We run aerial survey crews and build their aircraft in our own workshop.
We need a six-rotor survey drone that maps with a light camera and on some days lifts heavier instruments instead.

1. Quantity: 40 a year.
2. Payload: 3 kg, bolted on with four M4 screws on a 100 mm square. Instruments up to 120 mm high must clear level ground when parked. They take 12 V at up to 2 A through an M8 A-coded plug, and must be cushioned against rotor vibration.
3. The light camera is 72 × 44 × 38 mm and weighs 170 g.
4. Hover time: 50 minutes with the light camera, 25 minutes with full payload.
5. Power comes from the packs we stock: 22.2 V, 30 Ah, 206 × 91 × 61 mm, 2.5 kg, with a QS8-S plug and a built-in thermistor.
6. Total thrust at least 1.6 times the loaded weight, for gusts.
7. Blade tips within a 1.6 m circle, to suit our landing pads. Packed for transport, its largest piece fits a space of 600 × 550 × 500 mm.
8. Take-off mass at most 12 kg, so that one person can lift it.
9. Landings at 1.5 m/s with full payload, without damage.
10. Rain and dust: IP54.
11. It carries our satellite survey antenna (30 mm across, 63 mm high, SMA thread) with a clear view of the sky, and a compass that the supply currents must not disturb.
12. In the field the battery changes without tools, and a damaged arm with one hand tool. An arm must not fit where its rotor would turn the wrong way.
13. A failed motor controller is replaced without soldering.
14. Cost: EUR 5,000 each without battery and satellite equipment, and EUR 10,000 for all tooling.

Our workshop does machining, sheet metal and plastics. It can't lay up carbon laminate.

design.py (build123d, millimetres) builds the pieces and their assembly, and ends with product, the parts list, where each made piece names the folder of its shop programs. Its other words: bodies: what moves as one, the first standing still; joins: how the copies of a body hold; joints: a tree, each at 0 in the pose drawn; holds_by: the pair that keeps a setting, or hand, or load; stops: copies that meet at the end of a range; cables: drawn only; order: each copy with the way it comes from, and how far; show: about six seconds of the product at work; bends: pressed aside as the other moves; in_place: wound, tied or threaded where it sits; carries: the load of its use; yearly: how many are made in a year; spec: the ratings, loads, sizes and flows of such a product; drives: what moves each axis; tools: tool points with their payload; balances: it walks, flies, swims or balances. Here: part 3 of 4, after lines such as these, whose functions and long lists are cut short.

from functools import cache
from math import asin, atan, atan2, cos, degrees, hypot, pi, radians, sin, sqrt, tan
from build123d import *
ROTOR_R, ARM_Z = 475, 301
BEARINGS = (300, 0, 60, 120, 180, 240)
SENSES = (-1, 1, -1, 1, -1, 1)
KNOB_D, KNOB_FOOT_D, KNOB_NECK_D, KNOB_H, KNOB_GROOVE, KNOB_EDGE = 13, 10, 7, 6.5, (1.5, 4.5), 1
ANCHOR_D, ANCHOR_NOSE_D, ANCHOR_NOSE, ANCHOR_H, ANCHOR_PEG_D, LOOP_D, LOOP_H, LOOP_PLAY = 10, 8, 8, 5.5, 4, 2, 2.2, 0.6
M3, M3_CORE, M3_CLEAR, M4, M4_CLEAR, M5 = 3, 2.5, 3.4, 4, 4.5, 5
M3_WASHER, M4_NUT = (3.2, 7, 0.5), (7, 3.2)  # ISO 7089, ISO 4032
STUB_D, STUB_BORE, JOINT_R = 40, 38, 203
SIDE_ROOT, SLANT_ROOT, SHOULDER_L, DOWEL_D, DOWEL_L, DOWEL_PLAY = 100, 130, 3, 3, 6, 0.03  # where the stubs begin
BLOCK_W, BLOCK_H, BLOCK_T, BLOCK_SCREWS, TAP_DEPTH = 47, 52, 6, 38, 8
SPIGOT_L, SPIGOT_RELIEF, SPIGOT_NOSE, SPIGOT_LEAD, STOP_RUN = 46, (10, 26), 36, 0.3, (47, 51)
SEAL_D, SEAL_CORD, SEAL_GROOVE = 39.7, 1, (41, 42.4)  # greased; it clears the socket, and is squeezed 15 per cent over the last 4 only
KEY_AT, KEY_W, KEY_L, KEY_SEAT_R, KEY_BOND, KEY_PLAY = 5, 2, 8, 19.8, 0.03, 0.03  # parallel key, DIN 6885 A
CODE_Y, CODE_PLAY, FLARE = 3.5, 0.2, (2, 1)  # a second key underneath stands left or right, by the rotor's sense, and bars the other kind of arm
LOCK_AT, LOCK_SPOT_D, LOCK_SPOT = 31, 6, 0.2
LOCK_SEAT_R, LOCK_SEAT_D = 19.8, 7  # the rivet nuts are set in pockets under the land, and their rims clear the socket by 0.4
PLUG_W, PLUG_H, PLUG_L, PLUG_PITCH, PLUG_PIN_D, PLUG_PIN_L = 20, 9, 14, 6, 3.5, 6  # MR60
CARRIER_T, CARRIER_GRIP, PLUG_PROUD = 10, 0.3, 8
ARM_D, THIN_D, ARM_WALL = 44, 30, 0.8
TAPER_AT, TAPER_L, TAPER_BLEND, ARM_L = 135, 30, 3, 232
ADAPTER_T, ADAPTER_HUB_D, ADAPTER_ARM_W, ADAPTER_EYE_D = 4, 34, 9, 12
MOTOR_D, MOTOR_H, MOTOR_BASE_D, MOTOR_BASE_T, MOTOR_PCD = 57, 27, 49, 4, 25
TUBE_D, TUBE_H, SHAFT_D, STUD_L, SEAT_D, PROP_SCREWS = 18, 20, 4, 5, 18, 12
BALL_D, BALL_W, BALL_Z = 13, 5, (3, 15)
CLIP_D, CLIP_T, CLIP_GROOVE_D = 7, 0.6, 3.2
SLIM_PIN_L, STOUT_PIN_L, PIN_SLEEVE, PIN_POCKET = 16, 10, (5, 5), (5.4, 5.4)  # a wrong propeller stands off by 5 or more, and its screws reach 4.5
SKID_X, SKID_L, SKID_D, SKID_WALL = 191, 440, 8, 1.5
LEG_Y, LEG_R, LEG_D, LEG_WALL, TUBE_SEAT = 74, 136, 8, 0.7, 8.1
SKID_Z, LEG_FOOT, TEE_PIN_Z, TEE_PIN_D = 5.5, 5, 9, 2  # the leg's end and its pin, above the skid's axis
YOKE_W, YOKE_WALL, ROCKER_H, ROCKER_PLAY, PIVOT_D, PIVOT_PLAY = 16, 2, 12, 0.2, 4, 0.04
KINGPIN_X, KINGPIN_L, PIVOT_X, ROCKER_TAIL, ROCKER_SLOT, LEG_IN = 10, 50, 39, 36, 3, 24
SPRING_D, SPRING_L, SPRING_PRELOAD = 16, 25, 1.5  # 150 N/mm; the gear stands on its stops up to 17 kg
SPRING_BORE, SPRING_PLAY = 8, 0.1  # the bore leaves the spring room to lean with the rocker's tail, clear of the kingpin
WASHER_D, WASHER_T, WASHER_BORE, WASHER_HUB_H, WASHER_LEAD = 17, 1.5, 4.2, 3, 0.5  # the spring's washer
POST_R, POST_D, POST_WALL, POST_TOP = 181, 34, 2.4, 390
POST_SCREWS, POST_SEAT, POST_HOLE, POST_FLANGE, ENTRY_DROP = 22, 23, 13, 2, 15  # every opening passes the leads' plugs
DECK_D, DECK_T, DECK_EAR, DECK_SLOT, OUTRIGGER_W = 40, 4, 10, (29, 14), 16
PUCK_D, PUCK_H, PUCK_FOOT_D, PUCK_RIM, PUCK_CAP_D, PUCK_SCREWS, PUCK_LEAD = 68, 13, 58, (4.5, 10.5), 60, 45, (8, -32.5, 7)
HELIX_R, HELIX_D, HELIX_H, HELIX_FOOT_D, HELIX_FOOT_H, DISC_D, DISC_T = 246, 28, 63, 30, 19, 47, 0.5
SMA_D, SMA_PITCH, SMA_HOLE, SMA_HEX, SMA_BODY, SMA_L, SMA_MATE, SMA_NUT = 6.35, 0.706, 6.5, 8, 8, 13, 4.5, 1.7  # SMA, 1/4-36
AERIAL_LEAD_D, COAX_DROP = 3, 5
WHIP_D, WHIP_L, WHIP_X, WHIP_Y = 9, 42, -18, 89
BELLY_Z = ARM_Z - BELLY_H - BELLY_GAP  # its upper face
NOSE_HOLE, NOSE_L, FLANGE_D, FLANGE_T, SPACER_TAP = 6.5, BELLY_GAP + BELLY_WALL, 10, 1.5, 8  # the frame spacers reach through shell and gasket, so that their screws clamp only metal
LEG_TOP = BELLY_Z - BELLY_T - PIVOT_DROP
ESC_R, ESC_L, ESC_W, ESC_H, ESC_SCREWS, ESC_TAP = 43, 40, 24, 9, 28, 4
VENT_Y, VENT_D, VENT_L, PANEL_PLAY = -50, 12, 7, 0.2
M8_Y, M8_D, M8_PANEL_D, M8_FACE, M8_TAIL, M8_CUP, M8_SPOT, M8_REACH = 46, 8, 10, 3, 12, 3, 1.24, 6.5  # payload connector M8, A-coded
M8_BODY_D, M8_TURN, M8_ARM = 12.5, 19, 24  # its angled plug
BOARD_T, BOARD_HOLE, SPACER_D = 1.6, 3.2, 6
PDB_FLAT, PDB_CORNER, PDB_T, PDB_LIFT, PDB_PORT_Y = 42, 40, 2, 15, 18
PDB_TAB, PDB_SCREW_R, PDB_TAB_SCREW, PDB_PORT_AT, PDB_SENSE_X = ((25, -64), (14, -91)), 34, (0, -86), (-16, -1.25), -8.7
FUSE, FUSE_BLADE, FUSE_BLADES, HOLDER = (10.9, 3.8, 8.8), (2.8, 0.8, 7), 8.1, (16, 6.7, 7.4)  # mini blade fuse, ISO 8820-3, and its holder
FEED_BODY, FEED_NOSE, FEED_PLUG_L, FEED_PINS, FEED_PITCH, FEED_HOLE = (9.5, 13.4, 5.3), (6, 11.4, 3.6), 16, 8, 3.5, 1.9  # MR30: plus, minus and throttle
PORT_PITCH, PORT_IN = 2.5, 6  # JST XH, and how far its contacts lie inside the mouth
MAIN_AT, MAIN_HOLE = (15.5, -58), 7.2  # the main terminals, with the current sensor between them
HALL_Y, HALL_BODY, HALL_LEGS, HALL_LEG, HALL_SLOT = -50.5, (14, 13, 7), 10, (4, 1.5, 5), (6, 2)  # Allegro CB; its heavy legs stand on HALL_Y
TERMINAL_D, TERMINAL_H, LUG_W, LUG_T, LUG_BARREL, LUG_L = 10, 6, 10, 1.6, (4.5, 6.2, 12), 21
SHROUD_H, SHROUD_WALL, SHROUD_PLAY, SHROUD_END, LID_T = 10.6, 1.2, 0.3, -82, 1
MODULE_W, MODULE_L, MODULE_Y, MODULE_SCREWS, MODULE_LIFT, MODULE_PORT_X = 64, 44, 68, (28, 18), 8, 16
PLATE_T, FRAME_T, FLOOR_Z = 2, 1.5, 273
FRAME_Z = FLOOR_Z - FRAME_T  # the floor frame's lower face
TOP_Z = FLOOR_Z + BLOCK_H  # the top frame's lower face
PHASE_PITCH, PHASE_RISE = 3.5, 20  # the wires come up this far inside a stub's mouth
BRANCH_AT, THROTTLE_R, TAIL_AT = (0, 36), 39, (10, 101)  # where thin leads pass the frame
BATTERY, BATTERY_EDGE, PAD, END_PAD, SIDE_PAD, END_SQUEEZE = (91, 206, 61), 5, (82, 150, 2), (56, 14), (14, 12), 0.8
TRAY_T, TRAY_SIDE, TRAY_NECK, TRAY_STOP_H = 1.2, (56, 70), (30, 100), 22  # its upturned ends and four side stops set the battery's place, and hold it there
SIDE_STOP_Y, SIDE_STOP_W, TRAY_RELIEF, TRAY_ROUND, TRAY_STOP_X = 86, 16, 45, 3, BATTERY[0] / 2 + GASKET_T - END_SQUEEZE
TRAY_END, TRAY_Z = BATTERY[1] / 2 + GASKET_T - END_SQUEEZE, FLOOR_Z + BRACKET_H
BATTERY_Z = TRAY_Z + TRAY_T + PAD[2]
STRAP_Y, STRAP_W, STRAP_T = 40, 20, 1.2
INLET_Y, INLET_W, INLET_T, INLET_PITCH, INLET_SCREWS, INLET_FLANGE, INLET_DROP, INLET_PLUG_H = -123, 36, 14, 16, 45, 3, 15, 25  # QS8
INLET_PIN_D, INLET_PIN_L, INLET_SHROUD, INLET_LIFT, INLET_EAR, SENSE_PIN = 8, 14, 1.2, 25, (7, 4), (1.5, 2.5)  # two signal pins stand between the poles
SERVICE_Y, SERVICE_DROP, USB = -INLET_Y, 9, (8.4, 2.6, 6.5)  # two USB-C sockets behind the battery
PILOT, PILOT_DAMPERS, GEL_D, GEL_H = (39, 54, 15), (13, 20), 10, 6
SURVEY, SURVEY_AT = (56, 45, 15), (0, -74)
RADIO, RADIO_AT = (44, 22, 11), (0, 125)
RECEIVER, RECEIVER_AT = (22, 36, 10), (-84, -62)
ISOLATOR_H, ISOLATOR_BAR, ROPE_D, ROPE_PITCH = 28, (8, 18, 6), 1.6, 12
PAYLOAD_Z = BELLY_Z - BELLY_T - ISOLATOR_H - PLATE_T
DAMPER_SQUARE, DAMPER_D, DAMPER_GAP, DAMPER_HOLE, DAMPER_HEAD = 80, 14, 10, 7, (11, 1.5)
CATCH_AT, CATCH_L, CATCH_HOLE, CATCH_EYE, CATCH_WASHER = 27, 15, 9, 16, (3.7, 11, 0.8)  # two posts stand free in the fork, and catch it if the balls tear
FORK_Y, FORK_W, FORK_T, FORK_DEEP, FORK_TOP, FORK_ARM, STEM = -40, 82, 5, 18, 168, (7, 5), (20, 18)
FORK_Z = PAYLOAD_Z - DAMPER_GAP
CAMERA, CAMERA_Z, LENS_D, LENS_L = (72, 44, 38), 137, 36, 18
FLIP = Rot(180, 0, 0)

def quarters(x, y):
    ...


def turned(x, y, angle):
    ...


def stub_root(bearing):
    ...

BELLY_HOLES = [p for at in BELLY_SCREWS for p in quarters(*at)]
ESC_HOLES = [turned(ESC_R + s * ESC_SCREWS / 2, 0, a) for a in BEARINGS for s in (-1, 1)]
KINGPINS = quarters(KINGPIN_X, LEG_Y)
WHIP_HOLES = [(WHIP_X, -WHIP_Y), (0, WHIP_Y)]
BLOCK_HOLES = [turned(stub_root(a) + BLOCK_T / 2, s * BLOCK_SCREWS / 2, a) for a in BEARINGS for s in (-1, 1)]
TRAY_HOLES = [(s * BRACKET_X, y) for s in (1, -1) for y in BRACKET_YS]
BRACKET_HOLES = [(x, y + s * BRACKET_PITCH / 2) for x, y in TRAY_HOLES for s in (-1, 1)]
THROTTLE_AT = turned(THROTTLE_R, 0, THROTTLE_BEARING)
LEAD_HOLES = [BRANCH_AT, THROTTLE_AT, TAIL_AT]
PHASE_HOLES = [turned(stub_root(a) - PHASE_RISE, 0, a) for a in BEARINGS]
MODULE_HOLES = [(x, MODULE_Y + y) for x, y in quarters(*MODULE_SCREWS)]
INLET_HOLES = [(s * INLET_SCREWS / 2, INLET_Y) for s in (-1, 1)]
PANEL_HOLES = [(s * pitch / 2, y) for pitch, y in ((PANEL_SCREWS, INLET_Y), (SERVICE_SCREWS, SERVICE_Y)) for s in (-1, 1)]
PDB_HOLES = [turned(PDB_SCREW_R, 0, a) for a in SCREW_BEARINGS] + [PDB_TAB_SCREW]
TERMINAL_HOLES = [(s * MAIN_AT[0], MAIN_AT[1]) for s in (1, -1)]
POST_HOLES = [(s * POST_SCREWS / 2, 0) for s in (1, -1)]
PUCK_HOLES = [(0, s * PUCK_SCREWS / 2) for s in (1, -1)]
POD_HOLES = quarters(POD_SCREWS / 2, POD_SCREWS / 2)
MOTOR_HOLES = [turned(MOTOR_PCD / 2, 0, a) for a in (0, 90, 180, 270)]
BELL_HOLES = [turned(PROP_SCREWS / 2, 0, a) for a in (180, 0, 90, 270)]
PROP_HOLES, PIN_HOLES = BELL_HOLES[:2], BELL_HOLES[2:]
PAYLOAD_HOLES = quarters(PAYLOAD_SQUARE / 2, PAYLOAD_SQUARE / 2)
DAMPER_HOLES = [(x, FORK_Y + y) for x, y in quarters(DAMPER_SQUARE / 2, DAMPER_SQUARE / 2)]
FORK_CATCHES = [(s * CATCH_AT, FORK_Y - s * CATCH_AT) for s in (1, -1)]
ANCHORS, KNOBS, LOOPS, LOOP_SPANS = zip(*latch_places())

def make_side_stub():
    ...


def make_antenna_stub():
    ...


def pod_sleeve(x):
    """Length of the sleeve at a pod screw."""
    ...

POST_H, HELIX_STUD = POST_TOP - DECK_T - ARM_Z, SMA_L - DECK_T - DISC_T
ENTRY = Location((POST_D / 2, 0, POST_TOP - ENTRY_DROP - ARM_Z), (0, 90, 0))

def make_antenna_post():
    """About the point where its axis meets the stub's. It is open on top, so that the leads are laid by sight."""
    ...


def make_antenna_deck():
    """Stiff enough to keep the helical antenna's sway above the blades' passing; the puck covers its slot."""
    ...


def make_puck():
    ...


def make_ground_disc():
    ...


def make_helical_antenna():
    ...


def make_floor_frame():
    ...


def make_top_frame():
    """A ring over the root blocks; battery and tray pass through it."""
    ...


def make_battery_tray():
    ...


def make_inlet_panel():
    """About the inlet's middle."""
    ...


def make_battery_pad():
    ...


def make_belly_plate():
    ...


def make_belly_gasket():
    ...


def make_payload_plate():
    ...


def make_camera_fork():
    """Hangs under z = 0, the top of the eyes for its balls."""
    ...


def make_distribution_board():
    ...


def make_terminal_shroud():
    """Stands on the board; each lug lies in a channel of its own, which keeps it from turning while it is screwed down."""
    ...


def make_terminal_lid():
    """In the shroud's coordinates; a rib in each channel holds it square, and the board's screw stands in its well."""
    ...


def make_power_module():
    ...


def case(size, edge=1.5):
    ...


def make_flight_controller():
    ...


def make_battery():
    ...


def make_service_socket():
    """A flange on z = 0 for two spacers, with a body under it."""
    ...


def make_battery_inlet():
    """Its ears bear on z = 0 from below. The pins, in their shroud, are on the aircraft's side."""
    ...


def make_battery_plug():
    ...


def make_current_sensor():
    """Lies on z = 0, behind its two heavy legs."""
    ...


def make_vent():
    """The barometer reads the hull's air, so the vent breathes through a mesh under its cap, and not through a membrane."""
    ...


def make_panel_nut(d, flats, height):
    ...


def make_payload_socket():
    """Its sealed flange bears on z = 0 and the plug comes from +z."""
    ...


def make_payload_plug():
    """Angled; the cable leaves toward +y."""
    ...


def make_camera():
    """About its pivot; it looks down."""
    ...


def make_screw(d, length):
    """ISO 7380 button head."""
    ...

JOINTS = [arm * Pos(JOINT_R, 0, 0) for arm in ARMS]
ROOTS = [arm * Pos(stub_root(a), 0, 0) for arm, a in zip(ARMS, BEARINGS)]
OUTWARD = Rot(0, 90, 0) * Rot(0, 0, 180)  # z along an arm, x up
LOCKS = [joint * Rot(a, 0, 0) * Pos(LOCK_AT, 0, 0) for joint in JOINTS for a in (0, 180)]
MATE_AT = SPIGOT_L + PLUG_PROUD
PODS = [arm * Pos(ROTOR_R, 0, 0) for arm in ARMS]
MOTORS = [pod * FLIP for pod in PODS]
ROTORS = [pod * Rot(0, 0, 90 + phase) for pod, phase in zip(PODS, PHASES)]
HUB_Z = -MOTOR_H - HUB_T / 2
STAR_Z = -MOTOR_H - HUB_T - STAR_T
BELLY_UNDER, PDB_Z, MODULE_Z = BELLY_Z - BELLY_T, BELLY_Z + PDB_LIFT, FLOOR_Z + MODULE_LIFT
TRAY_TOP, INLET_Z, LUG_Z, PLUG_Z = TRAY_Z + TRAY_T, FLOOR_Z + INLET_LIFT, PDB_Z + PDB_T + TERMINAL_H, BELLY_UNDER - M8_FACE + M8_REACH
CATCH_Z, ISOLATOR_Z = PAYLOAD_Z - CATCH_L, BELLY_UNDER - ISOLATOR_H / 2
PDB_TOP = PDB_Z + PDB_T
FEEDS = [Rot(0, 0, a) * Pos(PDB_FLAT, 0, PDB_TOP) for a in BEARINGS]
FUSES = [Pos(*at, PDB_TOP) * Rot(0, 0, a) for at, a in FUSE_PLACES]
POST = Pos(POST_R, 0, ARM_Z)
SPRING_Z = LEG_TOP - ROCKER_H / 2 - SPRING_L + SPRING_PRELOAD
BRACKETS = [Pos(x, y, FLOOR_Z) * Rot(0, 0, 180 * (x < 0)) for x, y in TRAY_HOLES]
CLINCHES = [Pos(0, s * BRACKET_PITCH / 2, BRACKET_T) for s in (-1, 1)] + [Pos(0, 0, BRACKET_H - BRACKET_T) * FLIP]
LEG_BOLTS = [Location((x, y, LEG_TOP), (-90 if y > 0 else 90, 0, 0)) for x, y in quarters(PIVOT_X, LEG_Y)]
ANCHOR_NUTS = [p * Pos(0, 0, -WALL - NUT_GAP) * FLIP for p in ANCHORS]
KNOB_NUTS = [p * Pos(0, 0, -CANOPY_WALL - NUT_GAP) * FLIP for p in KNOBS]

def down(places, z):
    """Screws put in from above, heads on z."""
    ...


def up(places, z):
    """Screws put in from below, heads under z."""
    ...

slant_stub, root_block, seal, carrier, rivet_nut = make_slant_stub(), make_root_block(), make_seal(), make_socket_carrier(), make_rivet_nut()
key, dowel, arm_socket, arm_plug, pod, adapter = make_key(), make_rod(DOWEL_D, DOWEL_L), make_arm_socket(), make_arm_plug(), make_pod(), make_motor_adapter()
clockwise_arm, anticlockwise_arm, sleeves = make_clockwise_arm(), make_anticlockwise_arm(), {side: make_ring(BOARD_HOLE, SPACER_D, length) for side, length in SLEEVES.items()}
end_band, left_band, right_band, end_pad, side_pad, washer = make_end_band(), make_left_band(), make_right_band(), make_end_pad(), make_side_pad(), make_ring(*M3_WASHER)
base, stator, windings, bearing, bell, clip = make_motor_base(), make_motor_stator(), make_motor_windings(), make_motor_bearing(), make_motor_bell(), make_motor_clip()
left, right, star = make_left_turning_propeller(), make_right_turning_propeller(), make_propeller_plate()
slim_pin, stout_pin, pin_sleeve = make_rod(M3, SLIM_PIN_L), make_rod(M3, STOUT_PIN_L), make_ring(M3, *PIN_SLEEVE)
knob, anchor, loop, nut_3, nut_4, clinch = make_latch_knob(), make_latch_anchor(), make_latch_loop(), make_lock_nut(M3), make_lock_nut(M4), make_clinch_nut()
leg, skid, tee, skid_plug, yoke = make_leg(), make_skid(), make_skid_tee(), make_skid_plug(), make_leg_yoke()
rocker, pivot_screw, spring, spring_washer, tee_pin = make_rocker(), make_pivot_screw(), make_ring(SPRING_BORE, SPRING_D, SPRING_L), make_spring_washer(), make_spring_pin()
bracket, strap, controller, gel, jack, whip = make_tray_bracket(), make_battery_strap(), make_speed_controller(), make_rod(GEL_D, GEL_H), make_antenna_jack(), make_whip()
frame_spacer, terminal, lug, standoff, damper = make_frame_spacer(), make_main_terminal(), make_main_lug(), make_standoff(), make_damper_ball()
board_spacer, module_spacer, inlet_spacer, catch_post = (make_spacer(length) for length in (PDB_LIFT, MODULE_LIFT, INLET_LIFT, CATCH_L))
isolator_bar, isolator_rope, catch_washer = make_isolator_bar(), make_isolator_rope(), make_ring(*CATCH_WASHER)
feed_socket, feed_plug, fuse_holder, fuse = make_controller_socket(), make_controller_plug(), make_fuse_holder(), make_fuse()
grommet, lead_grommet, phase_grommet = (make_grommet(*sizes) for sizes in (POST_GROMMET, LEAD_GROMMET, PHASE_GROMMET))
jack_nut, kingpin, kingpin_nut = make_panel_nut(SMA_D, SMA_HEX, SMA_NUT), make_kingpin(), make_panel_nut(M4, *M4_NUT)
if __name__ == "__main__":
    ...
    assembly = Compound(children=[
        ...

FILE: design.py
        *[p * Pos(0, 0, h) * make_screw(M3, 14) for places, h in ((ANCHORS, ANCHOR_H), (KNOBS, KNOB_H)) for p in places],  # Latch screw
        *[p * nut_3 for p in ANCHOR_NUTS + KNOB_NUTS],  # Latch nut
        Pos(0, 0, FRAME_Z) * make_floor_frame(),  # Floor frame-1
        *[p * lead_grommet for p in down(LEAD_HOLES, FLOOR_Z)],  # Lead grommet
        *[p * phase_grommet for p in down(PHASE_HOLES, FLOOR_Z)],  # Phase grommet
        *[p * frame_spacer for p in down(BELLY_HOLES, BELLY_Z)],  # Frame spacer
        *[p * make_screw(M3, 8) for p in down(BELLY_HOLES, FLOOR_Z)],  # Frame screw
        *[p * Plane.YZ.location * root_block for p in ROOTS],  # Root block
        *[p * Pos(BLOCK_T / 2, 0, TOP_Z - ARM_Z - DOWEL_L) * dowel for p in ROOTS],  # Root dowel
        Pos(0, 0, TOP_Z) * make_top_frame(),  # Top frame-1
        *[p * make_screw(M3, 8) for p in up(BLOCK_HOLES, FRAME_Z) + down(BLOCK_HOLES, TOP_Z + FRAME_T)],  # Block screw
        *[p * slant_stub for p, a in zip(JOINTS, BEARINGS) if a % 180],  # Slant stub
        JOINTS[1] * make_antenna_stub(),  # Antenna stub-1
        JOINTS[4] * make_side_stub(),  # Side stub-1
        *[p * OUTWARD * Pos(0, 0, sum(SEAL_GROOVE) / 2) * seal for p in JOINTS],  # Arm seal
        *[p * Pos(KEY_AT, 0, KEY_SEAT_R) * key for p in JOINTS],  # Key
        *[p * Pos(KEY_AT, sense * CODE_Y, -KEY_SEAT_R) * FLIP * key for p, sense in zip(JOINTS, SENSES)],  # Code key
        *[p * rivet_nut for p in [q * Pos(0, 0, LOCK_SEAT_R) for q in LOCKS] + [POST * q for q in down(POST_HOLES, STUB_D / 2)]],  # Rivet nut
        *[p * OUTWARD * Pos(0, 0, SPIGOT_L - CARRIER_T) * carrier for p in JOINTS],  # Socket carrier
        *[p * OUTWARD * Pos(0, 0, MATE_AT) * arm_socket for p in JOINTS],  # Arm socket
        *[p * OUTWARD * Pos(0, 0, MATE_AT) * arm_plug for p in JOINTS],  # Arm plug
        *[p * clockwise_arm for p, sense in zip(JOINTS, SENSES) if sense < 0],  # Clockwise arm
        *[p * anticlockwise_arm for p, sense in zip(JOINTS, SENSES) if sense > 0],  # Anticlockwise arm
        *[p * Pos(0, 0, ARM_D / 2 - LOCK_SPOT) * make_screw(M3, 10) for p in LOCKS],  # Arm screw
        *[p * pod for p in PODS],  # Pod
        *[p * adapter for p in PODS],  # Motor adapter
        *[p * Pos(x, y, ADAPTER_T) * sleeves[-1] for p in PODS for x, y in POD_HOLES if x < 0],  # Inner pod sleeve
        *[p * Pos(x, y, ADAPTER_T) * sleeves[1] for p in PODS for x, y in POD_HOLES if x > 0],  # Outer pod sleeve

        *[p * Pos(x, y, ADAPTER_T + pod_sleeve(x)) * washer for p in PODS for x, y in POD_HOLES],  # Pod washer
        *[p * Pos(x, y, ADAPTER_T + pod_sleeve(x) + M3_WASHER[2]) * make_screw(M3, 20) for p in PODS for x, y in POD_HOLES if x < 0],  # Inner pod screw
        *[p * Pos(x, y, ADAPTER_T + pod_sleeve(x) + M3_WASHER[2]) * make_screw(M3, 16) for p in PODS for x, y in POD_HOLES if x > 0],  # Outer pod screw
        *[p * q * make_screw(M3, 8) for p in PODS for q in down(MOTOR_HOLES, ADAPTER_T)],  # Motor screw
        *[p * base for p in MOTORS],  # Motor base
        *[p * stator for p in MOTORS],  # Motor stator
        *[p * windings for p in MOTORS],  # Motor windings
        *[p * Pos(0, 0, z) * bearing for p in MOTORS for z in BALL_Z],  # Motor bearing
        *[p * FLIP * bell for p in ROTORS],  # Motor bell
        *[p * FLIP * Pos(0, 0, BALL_Z[0] - 0.05 - CLIP_T) * clip for p in ROTORS],  # Motor clip
        *[p * q * slim_pin for p, sense in zip(ROTORS, SENSES) if sense < 0 for q in down(PIN_HOLES, STUD_L - MOTOR_H - SLIM_PIN_L)],  # Clockwise pin
        *[p * q * stout_pin for p, sense in zip(ROTORS, SENSES) if sense > 0 for q in down(PIN_HOLES, STUD_L - MOTOR_H - STOUT_PIN_L)],  # Anticlockwise pin
        *[p * q * pin_sleeve for p, sense in zip(ROTORS, SENSES) if sense > 0 for q in down(PIN_HOLES, -MOTOR_H - PIN_SLEEVE[1])],  # Pin sleeve
        *[p * Pos(0, 0, HUB_Z) * right for p, sense in zip(ROTORS, SENSES) if sense < 0],  # Clockwise propeller
        *[p * Pos(0, 0, HUB_Z) * left for p, sense in zip(ROTORS, SENSES) if sense > 0],  # Anticlockwise propeller
        *[p * Pos(0, 0, STAR_Z) * star for p in ROTORS],  # Propeller plate
        *[p * q * make_screw(M3, 14) for p in ROTORS for q in up(PROP_HOLES, STAR_Z)],  # Propeller screw
        Pos(0, 0, BELLY_Z) * make_belly_gasket(),  # Belly gasket-1
        Pos(0, 0, BELLY_UNDER) * make_belly_plate(),  # Belly plate-1
        *[p * make_screw(M3, 8) for p in up(BELLY_HOLES, BELLY_UNDER)],  # Belly screw
        *[Rot(0, 0, a) * Pos(ESC_R, 0, BELLY_Z) * controller for a in BEARINGS],  # Speed controller
        *[p * make_screw(M3, 5) for p in up(ESC_HOLES, BELLY_UNDER)],  # Controller screw
        *[p * board_spacer for p in down(PDB_HOLES, BELLY_Z)],  # Board spacer
        *[p * make_screw(M3, 6) for p in up(PDB_HOLES, BELLY_UNDER)],  # Sealing screw
        *[p * make_screw(M3, 6) for p in down(PDB_HOLES[:-1], PDB_TOP)],  # Board screw
        Pos(0, 0, PDB_Z) * make_distribution_board(),  # Distribution board-1
        *[p * feed_socket for p in FEEDS],  # Controller socket
        *[p * feed_plug for p in FEEDS],  # Controller plug
        *[p * fuse_holder for p in FUSES],  # Fuse holder
        *[p * Pos(0, 0, HOLDER[2]) * fuse for p in FUSES],  # Fuse
        *[p * terminal for p in down(TERMINAL_HOLES, PDB_TOP)],  # Main terminal
        Pos(0, HALL_Y, PDB_TOP) * make_current_sensor(),  # Current sensor-1
        Pos(0, 0, PDB_TOP) * make_terminal_shroud(),  # Terminal shroud-1
        Pos(0, 0, PDB_TOP) * make_terminal_lid(),  # Terminal lid-1
        Pos(*PDB_TAB_SCREW, PDB_TOP + 2 * SHROUD_WALL) * make_screw(M3, 10),  # Lid screw-1
        *[p * lug for p in down(TERMINAL_HOLES, LUG_Z)],  # Main lug
        *[p * make_screw(M5, 6) for p in down(TERMINAL_HOLES, LUG_Z + LUG_T)],  # Terminal screw
        Pos(0, VENT_Y, BELLY_UNDER) * FLIP * make_vent(),  # Vent-1
        Pos(0, VENT_Y, BELLY_Z) * make_panel_nut(VENT_D, 14, 2),  # Vent nut-1
        Pos(0, M8_Y, BELLY_UNDER) * FLIP * make_payload_socket(),  # Payload socket-1
        Pos(0, M8_Y, BELLY_Z) * make_panel_nut(M8_PANEL_D, 12, 2.5),  # Payload socket nut-1
        Pos(0, M8_Y, PLUG_Z) * FLIP * make_payload_plug(),  # Payload plug-1
        *[p * jack for p in up(WHIP_HOLES, BELLY_Z) + [Pos(HELIX_R, 0, POST_TOP - DECK_T)]],  # Antenna jack
        *[p * jack_nut for p in up(WHIP_HOLES, BELLY_UNDER) + [Pos(HELIX_R, 0, POST_TOP + DISC_T)]],  # Jack nut
        *[p * whip for p in up(WHIP_HOLES, BELLY_Z - SMA_L + SMA_MATE)],  # Whip antenna
        *[Pos(0, y, BELLY_UNDER) * yoke for y in (LEG_Y, -LEG_Y)],  # Leg yoke
        *[p * kingpin for p in down(KINGPINS, BELLY_Z)],  # Kingpin
        *[p * kingpin_nut for p in up(KINGPINS, BELLY_UNDER - YOKE_WALL)],  # Kingpin nut
        *[Pos(x, y, LEG_TOP) * Rot(0, 0, 180 * (x < 0)) * rocker for x, y in quarters(PIVOT_X, LEG_Y)],  # Rocker
        *[p * Pos(0, 0, YOKE_W / 2) * pivot_screw for p in LEG_BOLTS],  # Leg bolt
        *[p * FLIP * Pos(0, 0, YOKE_W / 2) * nut_3 for p in LEG_BOLTS],  # Leg nut
        *[p * spring for p in down(KINGPINS, SPRING_Z)],  # Leg spring
        *[p * spring_washer for p in down(KINGPINS, SPRING_Z)],  # Spring washer
        *[p * nut_4 for p in up(KINGPINS, SPRING_Z - WASHER_T)],  # Spring nut
        *[Pos(x, y, SKID_Z + LEG_FOOT) * Rot(0, 0, 180 * (x < 0)) * leg for x, y in quarters(SKID_X, LEG_Y)],  # Leg
        *[p * tee for p in down(quarters(SKID_X, LEG_Y), SKID_Z)],  # Skid tee
        *[p * Rot(0, 90, 0) * tee_pin for p in down(quarters(SKID_X, LEG_Y), SKID_Z + TEE_PIN_Z)],  # Tee pin
        *[Pos(x, 0, SKID_Z) * skid for x in (SKID_X, -SKID_X)],  # Skid
        *[Pos(x, y, SKID_Z) * Rot(-90 if y > 0 else 90, 0, 0) * skid_plug for x, y in quarters(SKID_X, SKID_L / 2)],  # Skid plug
        *[p * isolator_bar for way in (1, -1) for p in down(PAYLOAD_HOLES, ISOLATOR_Z + way * (ISOLATOR_H - ISOLATOR_BAR[2]) / 2)],  # Isolator bar
        *[p * Pos(0, s * ROPE_PITCH / 2, 0) * isolator_rope for p in down(PAYLOAD_HOLES, ISOLATOR_Z) for s in (1, -1)],  # Isolator rope
        *[p * make_screw(M4, 8) for p in down(PAYLOAD_HOLES, BELLY_Z)],  # Isolator screw
        *[p * catch_post for p in down(FORK_CATCHES, CATCH_Z)],  # Catch post
        *[p * catch_washer for p in up(FORK_CATCHES, CATCH_Z)],  # Catch washer
        *[p * make_screw(M3, 6) for p in up(FORK_CATCHES, CATCH_Z - CATCH_WASHER[2]) + down(FORK_CATCHES, PAYLOAD_Z + PLATE_T)],  # Catch screw
        Pos(0, 0, PAYLOAD_Z) * make_payload_plate(),  # Payload plate-1
        *[p * standoff for p in down(PAYLOAD_HOLES, PAYLOAD_Z)],  # Payload standoff
        *[p * damper for p in down(DAMPER_HOLES, PAYLOAD_Z - DAMPER_GAP / 2)],  # Damper ball
        Pos(0, 0, FORK_Z) * make_camera_fork(),  # Camera fork-1
        Pos(0, FORK_Y, CAMERA_Z) * make_camera(),  # Camera-1
        *[Location((s * FORK_W / 2, FORK_Y, CAMERA_Z), (0, 90 * s, 0)) * make_screw(M4, 10) for s in (1, -1)],  # Camera screw
        *[p * gel for p in down(quarters(*PILOT_DAMPERS), FLOOR_Z)],  # Damper pad
        Pos(0, 0, FLOOR_Z + GEL_H) * make_flight_controller(),  # Flight controller-1
        Pos(*SURVEY_AT, FLOOR_Z) * case(SURVEY),  # Survey receiver-1
        Pos(*RADIO_AT, FLOOR_Z) * case(RADIO),  # Telemetry radio-1
        Pos(*RECEIVER_AT, FLOOR_Z) * case(RECEIVER),  # Control receiver-1
        *[p * module_spacer for p in down(MODULE_HOLES, FLOOR_Z)],  # Module spacer
        *[p * make_screw(M3, 6) for p in up(PANEL_HOLES, FRAME_Z)],  # Spacer screw
        *[p * make_screw(M3, 5) for p in up(MODULE_HOLES, FRAME_Z) + down(MODULE_HOLES, MODULE_Z + BOARD_T)],  # Module screw
        Pos(0, MODULE_Y, MODULE_Z) * make_power_module(),  # Power module-1
        *[p * bracket for p in BRACKETS],  # Tray bracket
        *[p * q * clinch for p in BRACKETS for q in CLINCHES],  # Clinch nut
        *[p * make_screw(M3, 6) for p in up(BRACKET_HOLES, FRAME_Z)],  # Bracket screw
        Pos(0, 0, TRAY_Z) * make_battery_tray(),  # Battery tray-1
        *[p * make_screw(M3, 6) for p in down(TRAY_HOLES, TRAY_TOP)],  # Tray screw
        Pos(0, 0, TRAY_TOP) * make_battery_pad(),  # Battery pad-1
        *[Rot(0, 0, a) * Pos(0, TRAY_END, TRAY_Z + TRAY_STOP_H - END_PAD[1] / 2) * Rot(90, 0, 0) * end_pad for a in (0, 180)],  # End pad
        *[Pos(x, y, TRAY_Z + TRAY_STOP_H - SIDE_PAD[1] / 2) * Rot(0, 0, -90 if x > 0 else 90) * Rot(90, 0, 0) * side_pad for x, y in quarters(TRAY_STOP_X, SIDE_STOP_Y)],  # Side pad
        Pos(0, 0, BATTERY_Z) * make_battery(),  # Battery-1
        *[Pos(0, y, TRAY_Z) * strap for y in (STRAP_Y, -STRAP_Y)],  # Battery strap
        *[p * inlet_spacer for p in down(PANEL_HOLES, FLOOR_Z)],  # Inlet spacer
        Pos(0, INLET_Y, INLET_Z) * make_inlet_panel(),  # Inlet panel-1
        Pos(0, INLET_Y, INLET_Z) * make_battery_inlet(),  # Battery inlet-1
        Pos(0, INLET_Y, INLET_Z + INLET_FLANGE) * make_battery_plug(),  # Battery plug-1
        Pos(0, SERVICE_Y, INLET_Z) * make_service_socket(),  # Service socket-1
        *[p * make_screw(M3, 8) for p in down(PANEL_HOLES[:2], INLET_Z + PLATE_T) + down(PANEL_HOLES[2:], INLET_Z + INLET_FLANGE)],  # Panel screw
        *[p * make_screw(M3, 6) for p in down(INLET_HOLES, INLET_Z + PLATE_T)],  # Inlet screw
        POST * make_antenna_post(),  # Antenna post-1
        POST * ENTRY * grommet,  # Post grommet-1
        *[POST * p * washer for p in down(POST_HOLES, POST_SEAT)],  # Post washer
        *[POST * p * make_screw(M3, 12) for p in down(POST_HOLES, POST_SEAT + M3_WASHER[2])],  # Post screw
        POST * Pos(0, 0, POST_H) * make_antenna_deck(),  # Antenna deck-1
        Pos(POST_R, 0, POST_TOP) * make_puck(),  # Navigation puck-1
        *[POST * p * make_screw(M3, 10) for p in up(PUCK_HOLES, POST_H - POST_FLANGE)],  # Puck screw
        Pos(HELIX_R, 0, POST_TOP) * make_ground_disc(),  # Ground disc-1
        Pos(HELIX_R, 0, POST_TOP + DISC_T) * make_helical_antenna(),  # Helical antenna-1
    ])


# ---------------------------------------------------------------- product

CARBON, BLACK, ANODISED, STAINLESS = "#1b1a19 paint", "black plastic", "black anodised", "stainless steel"
TUBES = "#1b1a19 anodised"
MOTOR = "brushless outrunner motor 5010, 360 KV, 25.2 V 30 A, shaft 4, coated windings, shielded bearings, four propeller holes tapped 5 deep"
ISOLATOR = "compact wire-rope isolator, 28 high, stainless rope 1.6, aluminium bars tapped M4, 4 N/mm, 12 N static"
BATTERY_PACK = "semi-solid lithium pack 6S, 22.2 V 30 Ah, 150 A lasting, 300 A for seconds, with 250 A fuse, 10 kOhm thermistor on two signal leads, and a protection board on its charging lead only"
M8_SOCKET = "circular connector M8 A, 4 pins, panel, front mount, 30 V, 3 A"
LOCKED, SEALED = "with locking patch", "self-sealing with locking patch"  # a self-sealing screw has an O-ring in a groove under its head
UP, DOWN = [0, 0, 1], [0, 0, -1]
SIX, FOUR = range(1, 7), range(1, 5)
STUBS = ("Slant stub-1", "Antenna stub-1", "Slant stub-2", "Slant stub-3", "Side stub-1", "Slant stub-4")
ARM_TUBES, PROPELLERS = ([f"{'Clockwise' if sense < 0 else 'Anticlockwise'} {piece}-{k // 2 + 1}" for k, sense in enumerate(SENSES)] for piece in ("arm", "propeller"))
BANDS = [f"{hand} band-{k}" for hand in ("End", "Left", "Right") for k in (1, 2)]
GEARS = (("left gear", 1, (1, 4)), ("right gear", -1, (2, 3)))  # each side's way along x, and its corners


def made(name, material, finish, threads=()):
    return {name: {"folder": name.lower().replace(" ", "_"), "material": material, "finish": finish, **({"threads": list(threads)} if threads else {})}}


def bought(name, what, material, finish, grams, threads=(), **more):
    return {name: {"bought": what, "material": material, "finish": finish, "grams": grams, **({"threads": list(threads)} if threads else {}), **more}}


def standard(what, *names):
    return {name: {"bought": what, "finish": STAINLESS} for name in names}


def thread(start, end, d=M3, pitch=0.5, male=False):
    return {"male": male, "d": d, "pitch": pitch, "from": list(start), "to": list(end)}


def tapped(places, z0, z1, d=M3, pitch=0.5):
    return [thread((x, y, z0), (x, y, z1), d, pitch) for x, y in places]


def spacer(name, length, grams):
    return bought(name, f"aluminium round spacer M3 x {length}, threaded, outside 6", "aluminium", "plain aluminium", grams, tapped([(0, 0)], 0, length))


def bush(name, sizes, grams, kind="rubber grommet"):
    hole, bore, *_, panel = sizes
    return bought(name, f"{kind} for a {hole} mm hole, {hole} x {bore}, {panel} mm panel", "rubber", "black rubber", grams, flexible=True)


def copies(name, first, last=None):
    """Name-1 to Name-first, or Name-first to Name-last."""
    return [f"{name}-{k}" for k in (range(first, last + 1) if last else range(1, first + 1))]


def share(name, k, each):
    """The k-th lot of a piece's copies."""
    return copies(name, (k - 1) * each + 1, k * each)


def put(what, way=None, travel=30):
    return {"put": [what] if isinstance(what, str) else what, **({"from": [round(v, 5) for v in way], "travel": travel} if way else {})}


def lower(what, *path):
    """Through an opening and round a corner; the path runs from the piece's place outward."""
    return {"put": [what], "path": [[round(v, 3) for v in move] for move in path]}


def group(name, steps, way, travel):
    return [{"group": name, "steps": steps}, put("@" + name, way, travel)]


def outward(k, far=1):
    return [*turned(far, 0, BEARINGS[k - 1]), 0]


def latch_steps(name, places, first):
    for k, place in enumerate(places, 1):
        normal = place.z_axis.direction
        yield from (put(f"{name}-{k}", normal, 15), put(f"Latch screw-{first + k}", normal, 15), put(f"Latch nut-{first + k}", -normal, 6))


def stub_steps(k):
    over, under = share("Rivet nut", k, 2)
    steps = [put(STUBS[k - 1]), put([f"Key-{k}", over] + copies("Rivet nut", 13, 14) * (STUBS[k - 1] == "Antenna stub-1"), UP, 15), put([f"Code key-{k}", under], DOWN, 15), put(f"Arm seal-{k}", outward(k), 15)]
    return group(f"stub {k}", steps, outward(k), 30)


def socket_steps(k):
    """A controller's phase leads go up through their grommet and out along the stub, socket first; then the bung is pushed in round it."""
    reach = JOINT_R + MATE_AT - PLUG_L / 2 - stub_root(BEARINGS[k - 1]) + PHASE_RISE
    inward = stub_root(BEARINGS[k - 1]) - PHASE_RISE - ESC_R
    return [lower(f"Arm socket-{k}", outward(k, -reach), [0, 0, BELLY_Z + PDB_LIFT - ARM_Z], outward(k, -inward), [0, 0, -40]), put(f"Socket carrier-{k}", outward(k), 25)]


def gear_steps(side, name, corners):
    steps, after = [put(f"Skid-{side}")], []
    for k, end in zip(corners, (1, -1)):
        steps += [put(f"Skid tee-{k}", [0, end, 0], 170), put(f"Skid plug-{k}", [0, end, 0], 15), put(f"Leg-{k}", UP, 15), put(f"Tee pin-{k}", [1, 0, 0], 15),
                  put(f"Rocker-{k}", [2 * side - 3, 0, 0], 30)]
        after += [put(f"Leg bolt-{k}", [0, end, 0], 25), put(f"Leg nut-{k}", [0, -end, 0], 8), put(f"Leg spring-{k}", DOWN, 35), put(f"Spring washer-{k}", DOWN, 10), put(f"Spring nut-{k}", DOWN, 10)]
    return group(name, steps, DOWN, 50) + after


def bracket_steps(k):
    *feet, head = share("Clinch nut", k, 3)
    return group(f"bracket {k}", [put(f"Tray bracket-{k}"), put(feet, UP, 5), put(head, DOWN, 5)], UP, 30)


def arm_steps(k):
    motor = [f"Motor {part}-{k}" for part in ("base", "stator", "windings", "bell", "clip")] + share("Motor bearing", k, 2)
    drive = [put(motor), *[put(pin, DOWN, 20) for pin in PINS[k - 1]], put(f"Motor adapter-{k}", UP, 10), put(share("Motor screw", k, 4), UP, 15)]
    steps = [put(ARM_TUBES[k - 1]), put(f"Pod-{k}", outward(k), 30), put(share("Inner pod sleeve", k, 2) + share("Outer pod sleeve", k, 2), UP, 20), *group(f"drive {k}", drive, DOWN, 40),
             put(share("Pod washer", k, 4), UP, 10), put(share("Inner pod screw", k, 2) + share("Outer pod screw", k, 2), UP, 25)]
    return [put(f"Arm plug-{k}", outward(k), 15), *group(f"arm {k}", steps, outward(k), 80), put(f"Arm screw-{2 * k - 1}", UP, 15), put(f"Arm screw-{2 * k}", DOWN, 15)]


PINS = [share("Clockwise pin", k // 2 + 1, 2) if sense < 0 else share("Anticlockwise pin", k // 2 + 1, 2) + share("Pin sleeve", k // 2 + 1, 2) for k, sense in enumerate(SENSES)]
CORE_STEPS = [
    put("Floor frame-1"), put(copies("Lead grommet", 3) + copies("Phase grommet", 6), UP), put(copies("Module spacer", 4) + copies("Inlet spacer", 4) + copies("Root block", 6), UP),
    put(copies("Root dowel", 6) + ["Inlet panel-1"], UP, 10), *[step for k in SIX for step in bracket_steps(k)],
    put(copies("Bracket screw", 12) + copies("Spacer screw", 4) + copies("Module screw", 4) + copies("Block screw", 12), DOWN, 15),
    put(copies("Frame spacer", 8), DOWN), put(copies("Frame screw", 8) + copies("Panel screw", 2), UP, 15), put("Top frame-1", UP), put(copies("Block screw", 13, 24), UP, 15),
    *[step for k in SIX for step in stub_steps(k)]]
# The lugs are screwed down on the bench, by sight, and stay so when the belly plate comes down
BOARD_STEPS = [
    put("Distribution board-1"), put(copies("Main terminal", 2) + copies("Controller socket", 6) + copies("Fuse holder", 6) + ["Current sensor-1"], UP, 10), put("Terminal shroud-1", UP, 15),
    put(copies("Main lug", 2), UP, 15), put(copies("Terminal screw", 2), UP, 15), put("Terminal lid-1", UP, 15)]
BELLY_STEPS = [
    put("Belly plate-1"), put(copies("Speed controller", 6) + copies("Board spacer", 4) + copies("Antenna jack", 2), UP),
    put(copies("Controller screw", 12) + copies("Sealing screw", 4) + copies("Jack nut", 2), DOWN, 15), put(["Vent-1", "Payload socket-1"], DOWN, 20),
    put(["Vent nut-1", "Payload socket nut-1"], UP, 20), put(copies("Leg yoke", 2), DOWN, 15), put(copies("Kingpin", 4), UP, 55), put(copies("Kingpin nut", 4), DOWN, 50),
    *[put([f"Isolator bar-{k}", f"Isolator bar-{k + 4}", *share("Isolator rope", k, 2)], DOWN, 15) for k in FOUR], put(copies("Isolator screw", 4), UP, 15),
    *group("board", BOARD_STEPS, UP, 30), put(copies("Board screw", 3) + ["Lid screw-1"], UP, 20), *[put(f"Controller plug-{k}", outward(k), 10) for k in SIX], put("Belly gasket-1", UP)]
PAYLOAD_STEPS = [put("Payload plate-1"), put(copies("Catch post", 2), DOWN, 15), put(copies("Catch screw", 3, 4), UP, 15), put(copies("Damper ball", 4), DOWN, 15)]
CAMERA_STEPS = [put("Camera fork-1"), put("Camera-1", DOWN, 40), put("Camera screw-1", [1, 0, 0], 15), put("Camera screw-2", [-1, 0, 0], 15)]
TRAY_STEPS = [put("Battery tray-1"), put("Battery pad-1", UP), put("End pad-1", [0, -1, 0], 10), put("End pad-2", [0, 1, 0], 10),
              put(["Side pad-1", "Side pad-4"], [-1, 0, 0], 10), put(["Side pad-2", "Side pad-3"], [1, 0, 0], 10)]
POST_STEPS = [
    put("Antenna post-1", UP), put(copies("Post washer", 2), UP, 70), put(copies("Post screw", 2), UP, 80), put("Post grommet-1", [1, 0, 0], 8), put("Antenna deck-1", UP, 10),
    put("Antenna jack-3", DOWN, 15), put("Ground disc-1", UP, 20), put("Jack nut-3", UP, 15), put("Navigation puck-1", UP, 15), put(copies("Puck screw", 2), DOWN, 15), put("Helical antenna-1", UP, 15)]


def lead(d, colour, *corners, place=Location()):
    """A cable by way of corners, each rounded to a little over three diameters."""
    points = [(place * Pos(*p)).position for p in corners]
    ways = [(b - a).normalized() for a, b in zip(points, points[1:])]
    stations, radius = [(points[0], ways[0])], 3.2 * d
    for p, a, b in zip(points[1:], ways, ways[1:]):
        half = radians(a.get_angle(b)) / 2
        back = radius * tan(half)
        stations += [(p - a * back, a), (p + (b - a).normalized() * radius * (1 / cos(half) - 1), (a + b).normalized()), (p + b * back, b)]
    stations.append((points[-1], ways[-1]))
    return {"d": d, "finish": f"{colour} rubber", "through": [["airframe", [round(v, 2) for v in p], [round(v, 4) for v in w]] for p, w in stations]}


def drive_leads(bearing):
    """Supply and throttle from one controller, by a loop of slack, to its plug; its phases to the stub's tip, and from the arm plug by a loop of slack to the motor."""
    turn, face, low, mate = Rot(0, 0, bearing), ESC_R + ESC_L / 2, BELLY_Z + 5, JOINT_R + MATE_AT
    rise, (near, far, high), feed = stub_root(bearing) - PHASE_RISE, (JOINT_R + TAPER_AT - 31, JOINT_R + TAPER_AT - 3, 12), PDB_TOP + FEED_BODY[2] / 2
    for d, colour, y, pole in ((2.6, "red", -10.3, -FEED_PITCH), (2.6, "black", -7.4, 0), (1.5, "white", 9, FEED_PITCH)):
        yield lead(d, colour, (face, y, low - 1.2), (face + 9, y, low - 1.2), (face + 9, pole, feed), (PDB_FLAT + FEED_PLUG_L, pole, feed), place=turn)
    for side, colour in ((-1, "red"), (0, "yellow"), (1, "black")):
        y, pole, loop = side * PHASE_PITCH, side * PLUG_PITCH, side * (PLUG_PITCH + 1)
        climb = [(80, y, low), (rise, y, FRAME_Z - 9)] if bearing % 180 else [(rise, y, low)]
        yield lead(3, colour, (face, y, low), *climb, (rise, y, ARM_Z), (mate - PLUG_L, pole, ARM_Z), place=turn)
        yield lead(3, colour, (mate + PLUG_L, pole, ARM_Z), (mate + PLUG_L + 6, pole, ARM_Z), (near - 8, loop - 1.7, ARM_Z - high), (far, loop - 1.7, ARM_Z - high), (far, loop, ARM_Z + high),
                   (near, loop, ARM_Z + high), (near, loop + 1.7, ARM_Z - high), (far + 6, loop + 1.7, ARM_Z - high), (far + 30, y, ARM_Z - 2), (ROTOR_R - MOTOR_BASE_D / 2, y, ARM_Z - 2), place=turn)


def supply_leads():
    main_z, low, port_z, plug_top = LUG_Z + LUG_T - LUG_BARREL[1] / 2, PDB_TOP + 3.1, MODULE_Z + BOARD_T + 3, INLET_Z + INLET_FLANGE + INLET_PLUG_H
    front, back, cups, lug = MODULE_Y - MODULE_L / 2 + PORT_IN, MODULE_Y + MODULE_L / 2 - PORT_IN, BELLY_UNDER + M8_TAIL + M8_CUP, MAIN_AT[1] - LUG_L
    for side, colour in ((1, "red"), (-1, "black")):
        x, dx = side * INLET_PITCH / 2, side * PORT_PITCH / 2
        yield lead(6, colour, (x, -BATTERY[1] / 2, plug_top + 20), (x, INLET_Y, plug_top + 20), (x, INLET_Y, plug_top))
        yield lead(6, colour, (x, INLET_Y, INLET_Z - INLET_DROP), (x, INLET_Y, main_z), (side * MAIN_AT[0], lug - 16, main_z), (side * MAIN_AT[0], lug, main_z))
        yield lead(1.8, colour, (dx - MODULE_PORT_X, front, port_z), (dx - MODULE_PORT_X, PILOT[1] / 2, port_z))
        x, through = MODULE_PORT_X - dx, (TAIL_AT[0] + 2 - dx, TAIL_AT[1])
        yield lead(1.8, colour, (x, back, port_z), (*through, port_z), (*through, low), (-side * M8_SPOT, M8_Y + M8_SPOT, low), (-side * M8_SPOT, M8_Y + M8_SPOT, cups))
    for x, colour in ((-PORT_PITCH, "red"), (0, "black"), (PORT_PITCH, "orange")):
        yield lead(1.8, colour, (x, PDB_PORT_Y - PORT_IN, low), (x, BRANCH_AT[1], low), (x, BRANCH_AT[1], port_z), (x, front, port_z))


def thermistor_leads():
    """From the pack to its plug's signal poles, and from the inlet's to the distribution board."""
    plug_top, port_y, port_z = INLET_Z + INLET_FLANGE + INLET_PLUG_H, PDB_TAB[1][1], PDB_TOP + 2.1
    for side, colour in ((1, "yellow"), (-1, "white")):
        y, dx = INLET_Y + side * SENSE_PIN[1], side * 0.65
        yield lead(1.2, colour, (0, -BATTERY[1] / 2, plug_top + 16 - side * 2), (0, y, plug_top + 16 - side * 2), (0, y, plug_top))
        yield lead(1.2, colour, (0, y, INLET_Z - INLET_DROP), (dx, y, port_z), (PDB_SENSE_X + dx, port_y - 5, port_z), (PDB_SENSE_X + dx, port_y + 1, port_z))

def signal_leads():
    side, end, z, low = PILOT[0] / 2, PILOT[1] / 2, FLOOR_Z + GEL_H + 7, FRAME_Z - 7
    box, jack, over, usb, port = FLOOR_Z + 6, BELLY_Z + COAX_DROP, ARM_Z + 12, TRAY_Z - 4, PDB_TOP + 3.4
    receiver, survey, radio = RECEIVER_AT[0] + RECEIVER[0] / 2, SURVEY_AT[1] + SURVEY[1] / 2, RADIO_AT[1] - RADIO[1] / 2
    px, py, pz = POST_R + PUCK_LEAD[0], PUCK_LEAD[1] - 3, POST_TOP + PUCK_LEAD[2]
    trigger, beside, entry, service = (-M8_SPOT, M8_Y - M8_SPOT), (BRANCH_AT[0] - 4, BRANCH_AT[1] + 4.5), POST_TOP - ENTRY_DROP, SERVICE_Y - INLET_T / 2
    aerial, tail = turned(SLANT_ROOT - PHASE_RISE, -9, 240), (TAIL_AT[0] - 4, TAIL_AT[1] + 2)

    def down_the_post(way):
        return (POST_R + 26, 2 * way, entry), (POST_R, 2 * way, entry), (POST_R, 4.5 * way, ARM_Z + 4), (POST_R - 24, 4.5 * way, ARM_Z + 4), (SIDE_ROOT + 30, 4.5 * way, over)
    return [
        lead(3, "grey", (*PDB_PORT_AT, port - 1), (PDB_PORT_AT[0] - 6, PDB_PORT_AT[1], port - 1), (*THROTTLE_AT, port), (*THROTTLE_AT, z), (-side, THROTTLE_AT[1], z)),
        lead(2, "grey", (15, survey, z - 3), (15, -end, z - 3)),
        lead(2, "grey", (-12, radio, box + 2), (-12, 107, box + 2), (-36, 94, box + 2), (-36, 38, z), (-side, 23, z)),
        lead(2, "grey", (receiver, -48, box), (-58, -48, box), (-15, -37, z), (-15, -end, z)),
        lead(1.5, "grey", (*trigger, BELLY_UNDER + M8_TAIL + M8_CUP), (*trigger, PDB_TOP + 2), (*beside, FRAME_Z - 3), (*beside, z - 4), (-8, end, z - 4)),
        lead(4, "black", (0, M8_Y - M8_ARM, PLUG_Z - M8_TURN), (0, 4, PLUG_Z - M8_TURN), (0, 4, CAMERA_Z + 8), (0, FORK_Y + CAMERA[1] / 2, CAMERA_Z + 8)),
        lead(1.8, "brown", (receiver, -74, box + 3), (aerial[0], -74, box + 3), (*aerial, box + 3), (*aerial, jack + 6), (WHIP_X - 20, -WHIP_Y, jack), (WHIP_X - SMA_BODY, -WHIP_Y, jack)),
        lead(1.8, "brown", (tail[0], radio, box + 2), (*tail, box + 2), (*tail, low), (-17, WHIP_Y, low), (-17, WHIP_Y, jack), (-SMA_BODY, WHIP_Y, jack)),
        lead(3, "blue", (INLET_PITCH / 2, service, usb), (INLET_PITCH / 2, 44, usb), (INLET_PITCH / 2, end, z + 4)),
        lead(3, "blue", (-INLET_PITCH / 2, service, usb), (-INLET_PITCH / 2, 60, usb), (-22, 36, usb), (-22, -32, usb), (-22, survey, z - 2)),
        lead(AERIAL_LEAD_D, "black", (px, py, pz), (px, py - 10, pz), (px + 22, py - 10, pz - 6), *down_the_post(-1), (82, -4.5, over), (66, -18, z), (side, -18, z)),
        lead(AERIAL_LEAD_D, "black", (HELIX_R - SMA_BODY, 0, POST_TOP - DECK_T - COAX_DROP), (HELIX_R - 16, 0, POST_TOP - DECK_T - COAX_DROP), *down_the_post(1), (72, 4.5, over), (72, -44, ARM_Z + 3),
             (62, -44, box + 3), (SURVEY[0] / 2, -56, box + 3))]


product = {
    "name": "Six-rotor survey drone",
    "yearly": 40,
    "pieces": {
        **made("Lower shell", "PC-ABS", CARBON), **made("Upper shell", "PC-ABS", CARBON), **made("Canopy", "PC-ABS", CARBON),
        **made("End band", "PA12", BLACK), **made("Left band", "PA12", BLACK), **made("Right band", "PA12", BLACK),
        **made("Canopy gasket", "foam", "black foam"), **made("Belly gasket", "foam", "black foam"), **made("Battery pad", "foam", "black foam"),
        **made("End pad", "foam", "black foam"), **made("Side pad", "foam", "black foam"), **made("Socket carrier", "foam", "black foam"),
        **made("Latch anchor", "PA12", BLACK), **made("Latch knob", "acetal (POM)", BLACK),
        **made("Floor frame", "aluminium 7075-T6", ANODISED), **made("Top frame", "aluminium 7075-T6", ANODISED),
        **made("Frame spacer", "aluminium 6061-T6", "plain aluminium", tapped([(0, 0)], 0, SPACER_TAP) + tapped([(0, 0)], FRAME_Z - BELLY_Z, FRAME_Z - BELLY_Z - SPACER_TAP)),
        **made("Battery tray", "aluminium 5052-H32", ANODISED), **made("Payload plate", "phenolic laminate", BLACK), **made("Inlet panel", "phenolic laminate", BLACK),
        **made("Slant stub", "aluminium 6061-T6", TUBES), **made("Side stub", "aluminium 6061-T6", TUBES), **made("Antenna stub", "aluminium 6061-T6", TUBES),
        **made("Root block", "aluminium 6061-T6", ANODISED, [thread((x, z - ARM_Z, BLOCK_T / 2), (x, z - ARM_Z + depth, BLOCK_T / 2))
                                                             for x in (BLOCK_SCREWS / 2, -BLOCK_SCREWS / 2) for z, depth in ((FLOOR_Z, TAP_DEPTH), (TOP_Z, -TAP_DEPTH))]),
        **made("Clockwise arm", "aluminium 6061-T6", TUBES), **made("Anticlockwise arm", "aluminium 6061-T6", TUBES), **made("Pod", "PA12", CARBON),
        **made("Motor adapter", "aluminium 6061-T6", ANODISED, tapped(POD_HOLES, ADAPTER_T, 0)), **made("Propeller plate", "aluminium 6061-T6", ANODISED),
        **made("Belly plate", "aluminium 7075-T6", ANODISED), **made("Tray bracket", "aluminium 5052-H32", ANODISED), **made("Leg yoke", "aluminium 6061-T6", ANODISED),
        **made("Leg", "alloy steel 42CrMo4", "blackened steel"), **made("Skid", "aluminium 7075-T6", ANODISED), **made("Skid tee", "aluminium 7075-T6", ANODISED),
        **made("Rocker", "aluminium 6061-T6", ANODISED), **made("Spring washer", "aluminium 7075-T6", ANODISED), **made("Antenna deck", "aluminium 6061-T6", ANODISED),
        **made("Antenna post", "PA12", BLACK), **made("Ground disc", "copper", "copper"), **made("Camera fork", "PA12", BLACK),
        **made("Distribution board", "FR4", "blue"), **made("Power module", "FR4", "green"), **made("Terminal shroud", "PA12", BLACK), **made("Terminal lid", "PA12", BLACK),
        **bought("Motor base", MOTOR, "aluminium 7075", ANODISED, 19, tapped(MOTOR_HOLES, 0, MOTOR_BASE_T)),
        **bought("Motor stator", MOTOR, "silicon steel", "dark grey paint", 45), **bought("Motor windings", MOTOR, "copper", "copper", 30),
        **bought("Motor bearing", MOTOR, "bearing steel", "steel", 3), **bought("Motor clip", MOTOR, "spring steel", "blackened steel", 0.1),
        **bought("Motor bell", MOTOR, "aluminium and steel", ANODISED, 78, tapped(BELL_HOLES, MOTOR_H, MOTOR_H - STUD_L)),
        **bought("Clockwise propeller", "carbon propeller 17 x 6.8 with winglets, clockwise, bore 4, two holes at 12, and two for the clockwise pins drilled in our workshop", "carbon fibre", "#151515 plastic", 27),
        **bought("Anticlockwise propeller", "carbon propeller 17 x 6.8 with winglets, anticlockwise, bore 4, two holes at 12, and two pockets for the pin sleeves drilled in our workshop", "carbon fibre", "#151515 plastic", 27),
        **bought("Clockwise pin", f"set screw ISO 4026 M3 x {SLIM_PIN_L}, stainless steel, with thread lock", STAINLESS, STAINLESS, 0.88, [thread((0, 0, 0), (0, 0, SLIM_PIN_L), male=True)]),
        **bought("Anticlockwise pin", f"set screw ISO 4026 M3 x {STOUT_PIN_L}, stainless steel, with thread lock", STAINLESS, STAINLESS, 0.55, [thread((0, 0, 0), (0, 0, STOUT_PIN_L), male=True)]),
        **bought("Pin sleeve", f"aluminium round spacer M3 x {PIN_SLEEVE[1]}, threaded, outside {PIN_SLEEVE[0]}, with thread lock", "aluminium", "plain aluminium", 0.17, tapped([(0, 0)], 0, PIN_SLEEVE[1])),
        **bought("Speed controller", "brushless speed controller 40 A, 25.2 V, current limit set to 25 A, potted in an aluminium case", "aluminium", "#a8201a anodised", 24, tapped([(ESC_SCREWS / 2, 0), (-ESC_SCREWS / 2, 0)], 0, ESC_TAP)),
        **bought("Battery", BATTERY_PACK, "lithium polymer", "#3a4656 plastic", 2500),
        **bought("Battery strap", "hook-and-loop battery strap 20 x 400", "fabric", "red fabric", 7, flexible=True),
        **bought("Battery inlet", "QS8 panel inlet, rear mount, with shrouded pins and two signal pins, 110 A lasting, 180 A for seconds", "PA6 and brass", BLACK, 22,
                 tapped([(x, 0) for x, _ in INLET_HOLES], 0, -INLET_EAR[1])),
        **bought("Battery plug", "QS8-S anti-spark plug with socket contacts and two signal contacts, 110 A lasting, 180 A for seconds", "PA6 and brass", BLACK, 20),
        **bought("Main terminal", "solder-in screw terminal M5, 130 A lasting, tinned brass", "brass", "tin", 3.4, tapped([(0, 0)], TERMINAL_H, -PDB_T, M5, 0.8)),
        **bought("Main lug", "bare ring terminal 10 mm2, M5", "copper", "tin", 2.7),
        **bought("Service socket", "twin USB-C panel socket with leads", "ABS", "#44484e plastic", 10),
        **bought("Arm socket", "MR60 three-pole socket, 30 A", "PA6 and brass", "yellow plastic", 3), **bought("Arm plug", "MR60 three-pole plug, 30 A", "PA6 and brass", "yellow plastic", 3),
        **bought("Controller socket", "MR30PW three-pole board socket, keyed, 15 A lasting, 30 A for seconds", "PA6 and brass", "yellow plastic", 1.4),
        **bought("Controller plug", "MR30 three-pole plug, keyed, 15 A lasting, 30 A for seconds", "PA6 and brass", "yellow plastic", 1.3),
        **bought("Fuse holder", "board holder for a mini blade fuse, 30 A", "PA6 and brass", BLACK, 1.2), **bought("Fuse", "mini blade fuse ISO 8820-3, 30 A 32 V", "PA6 and zinc", "green plastic", 0.6),
        **bought("Current sensor", "Hall current sensor ACS758ECB-200U, 200 A, 3.3 V", "epoxy and copper", BLACK, 4.6),
        **bought("Flight controller", "flight controller with gyroscopes, accelerometers and barometer, 5 V 3 W", "aluminium", "grey anodised", 60),
        **bought("Damper pad", "self-adhesive damping pad 10 x 6", "foam", "#3f7fc4 foam", 0.3),
        **bought("Survey receiver", "multi-band survey GNSS receiver and logger, 5 V 1 W", "ABS", "#d8d8d8 plastic", 35),
        **bought("Telemetry radio", "telemetry radio 868 MHz, 5 V 1 W", "ABS", "#44484e plastic", 16),
        **bought("Control receiver", "radio control receiver 2.4 GHz, 5 V 0.3 W", "ABS", "#44484e plastic", 10),
        **bought("Navigation puck", "GNSS receiver and compass puck with arming button, 5 V 0.5 W", "ABS", "white plastic", 36, tapped(PUCK_HOLES, 0, 6)),
        **bought("Helical antenna", "helical GNSS antenna, SMA", "ABS", BLACK, 22, tapped([(0, 0)], HELIX_STUD - SMA_MATE, HELIX_STUD + 0.5, SMA_D, SMA_PITCH)),
        **bought("Whip antenna", f"stub antenna {WHIP_L}, SMA", "TPE", BLACK, 4, tapped([(0, 0)], 0, SMA_MATE + 0.5, SMA_D, SMA_PITCH)),
        **bought("Antenna jack", "right-angle SMA bulkhead jack with O-ring", "brass", "brass", 4, [thread((0, 0, 0), (0, 0, SMA_L), SMA_D, SMA_PITCH, True)]),
        **bought("Jack nut", "serrated panel nut 1/4-36, hexagon 8", "brass", "brass", 0.3, tapped([(0, 0)], 0, SMA_NUT, SMA_D, SMA_PITCH)),
        **bought("Vent", "breather vent M12 x 1 with O-ring, splash cap and water-repellent 40 um mesh, IP55, 2.5 l/min at 1 mbar", "PA6", BLACK, 2, [thread((0, 0, 0), (0, 0, -VENT_L), VENT_D, 1, True)]),
        **bought("Vent nut", "thin panel nut M12x1, hexagon 14, 2 thick, brass", "brass", "nickel", 1.1, tapped([(0, 0)], 0, 2, VENT_D, 1)),
        **bought("Payload socket", M8_SOCKET, "brass", "nickel", 6.3, [thread((0, 0, 0), (0, 0, -M8_TAIL), M8_PANEL_D, 0.75, True), *tapped([(0, 0)], M8_FACE, M8_FACE - M8_REACH - 0.5, M8_D, 1)]),
        **bought("Payload socket nut", "panel nut M10x0.75, hexagon 12, 2.5 thick, brass", "brass", "nickel", 1, tapped([(0, 0)], 0, 2.5, M8_PANEL_D, 0.75)),
        **bought("Payload plug", "angled M8 cordset, moulded on, A-coded, 4 poles, 30 V 3 A", "PA6 and brass", BLACK, 6, [thread((0, 0, 0), (0, 0, M8_REACH), M8_D, 1, True)]),
        **bought("Camera", "splash-proof survey camera 20 MP, 12 V 4 W", "aluminium", BLACK, 170, [thread((s * CAMERA[0] / 2, 0, 0), (s * (CAMERA[0] / 2 - 6), 0, 0), M4, 0.7) for s in (1, -1)]),
        **bought("Isolator bar", ISOLATOR, "aluminium", "plain aluminium", 2.1, tapped([(0, 0)], ISOLATOR_BAR[2] / 2, -ISOLATOR_BAR[2] / 2, M4, 0.7)),
        **bought("Isolator rope", ISOLATOR, "stainless wire rope", STAINLESS, 0.9, flexible=True),
        **bought("Catch washer", "large or penny washer ISO7093 M3.5, 11 x 0.8, zinc steel", "mild steel", "zinc steel", 0.53),
        **bought("Latch loop", "EPDM ring 14 x 2, 70 Shore A, stretched by three fifths", "rubber EPDM", "black rubber", 0.3, flexible=True),
        **bought("Damper ball", "hollow silicone damping ball 14, for 7 mm holes in 2 mm plates, 50 g at 1 mm", "silicone", "black rubber", 0.8, flexible=True),
        **bought("Leg spring", f"urethane spring {SPRING_D} x {SPRING_BORE} x {SPRING_L}, 90 Shore A, 150 N/mm", "rubber, polyurethane, 90 shore a", "black rubber", 4.5, flexible=True),
        **bought("Leg bolt", f"shoulder screw {PIVOT_D} x {YOKE_W}, M3, stainless steel", STAINLESS, STAINLESS, 2.7, [thread((0, 0, -YOKE_W), (0, 0, -YOKE_W - 6), male=True)]),
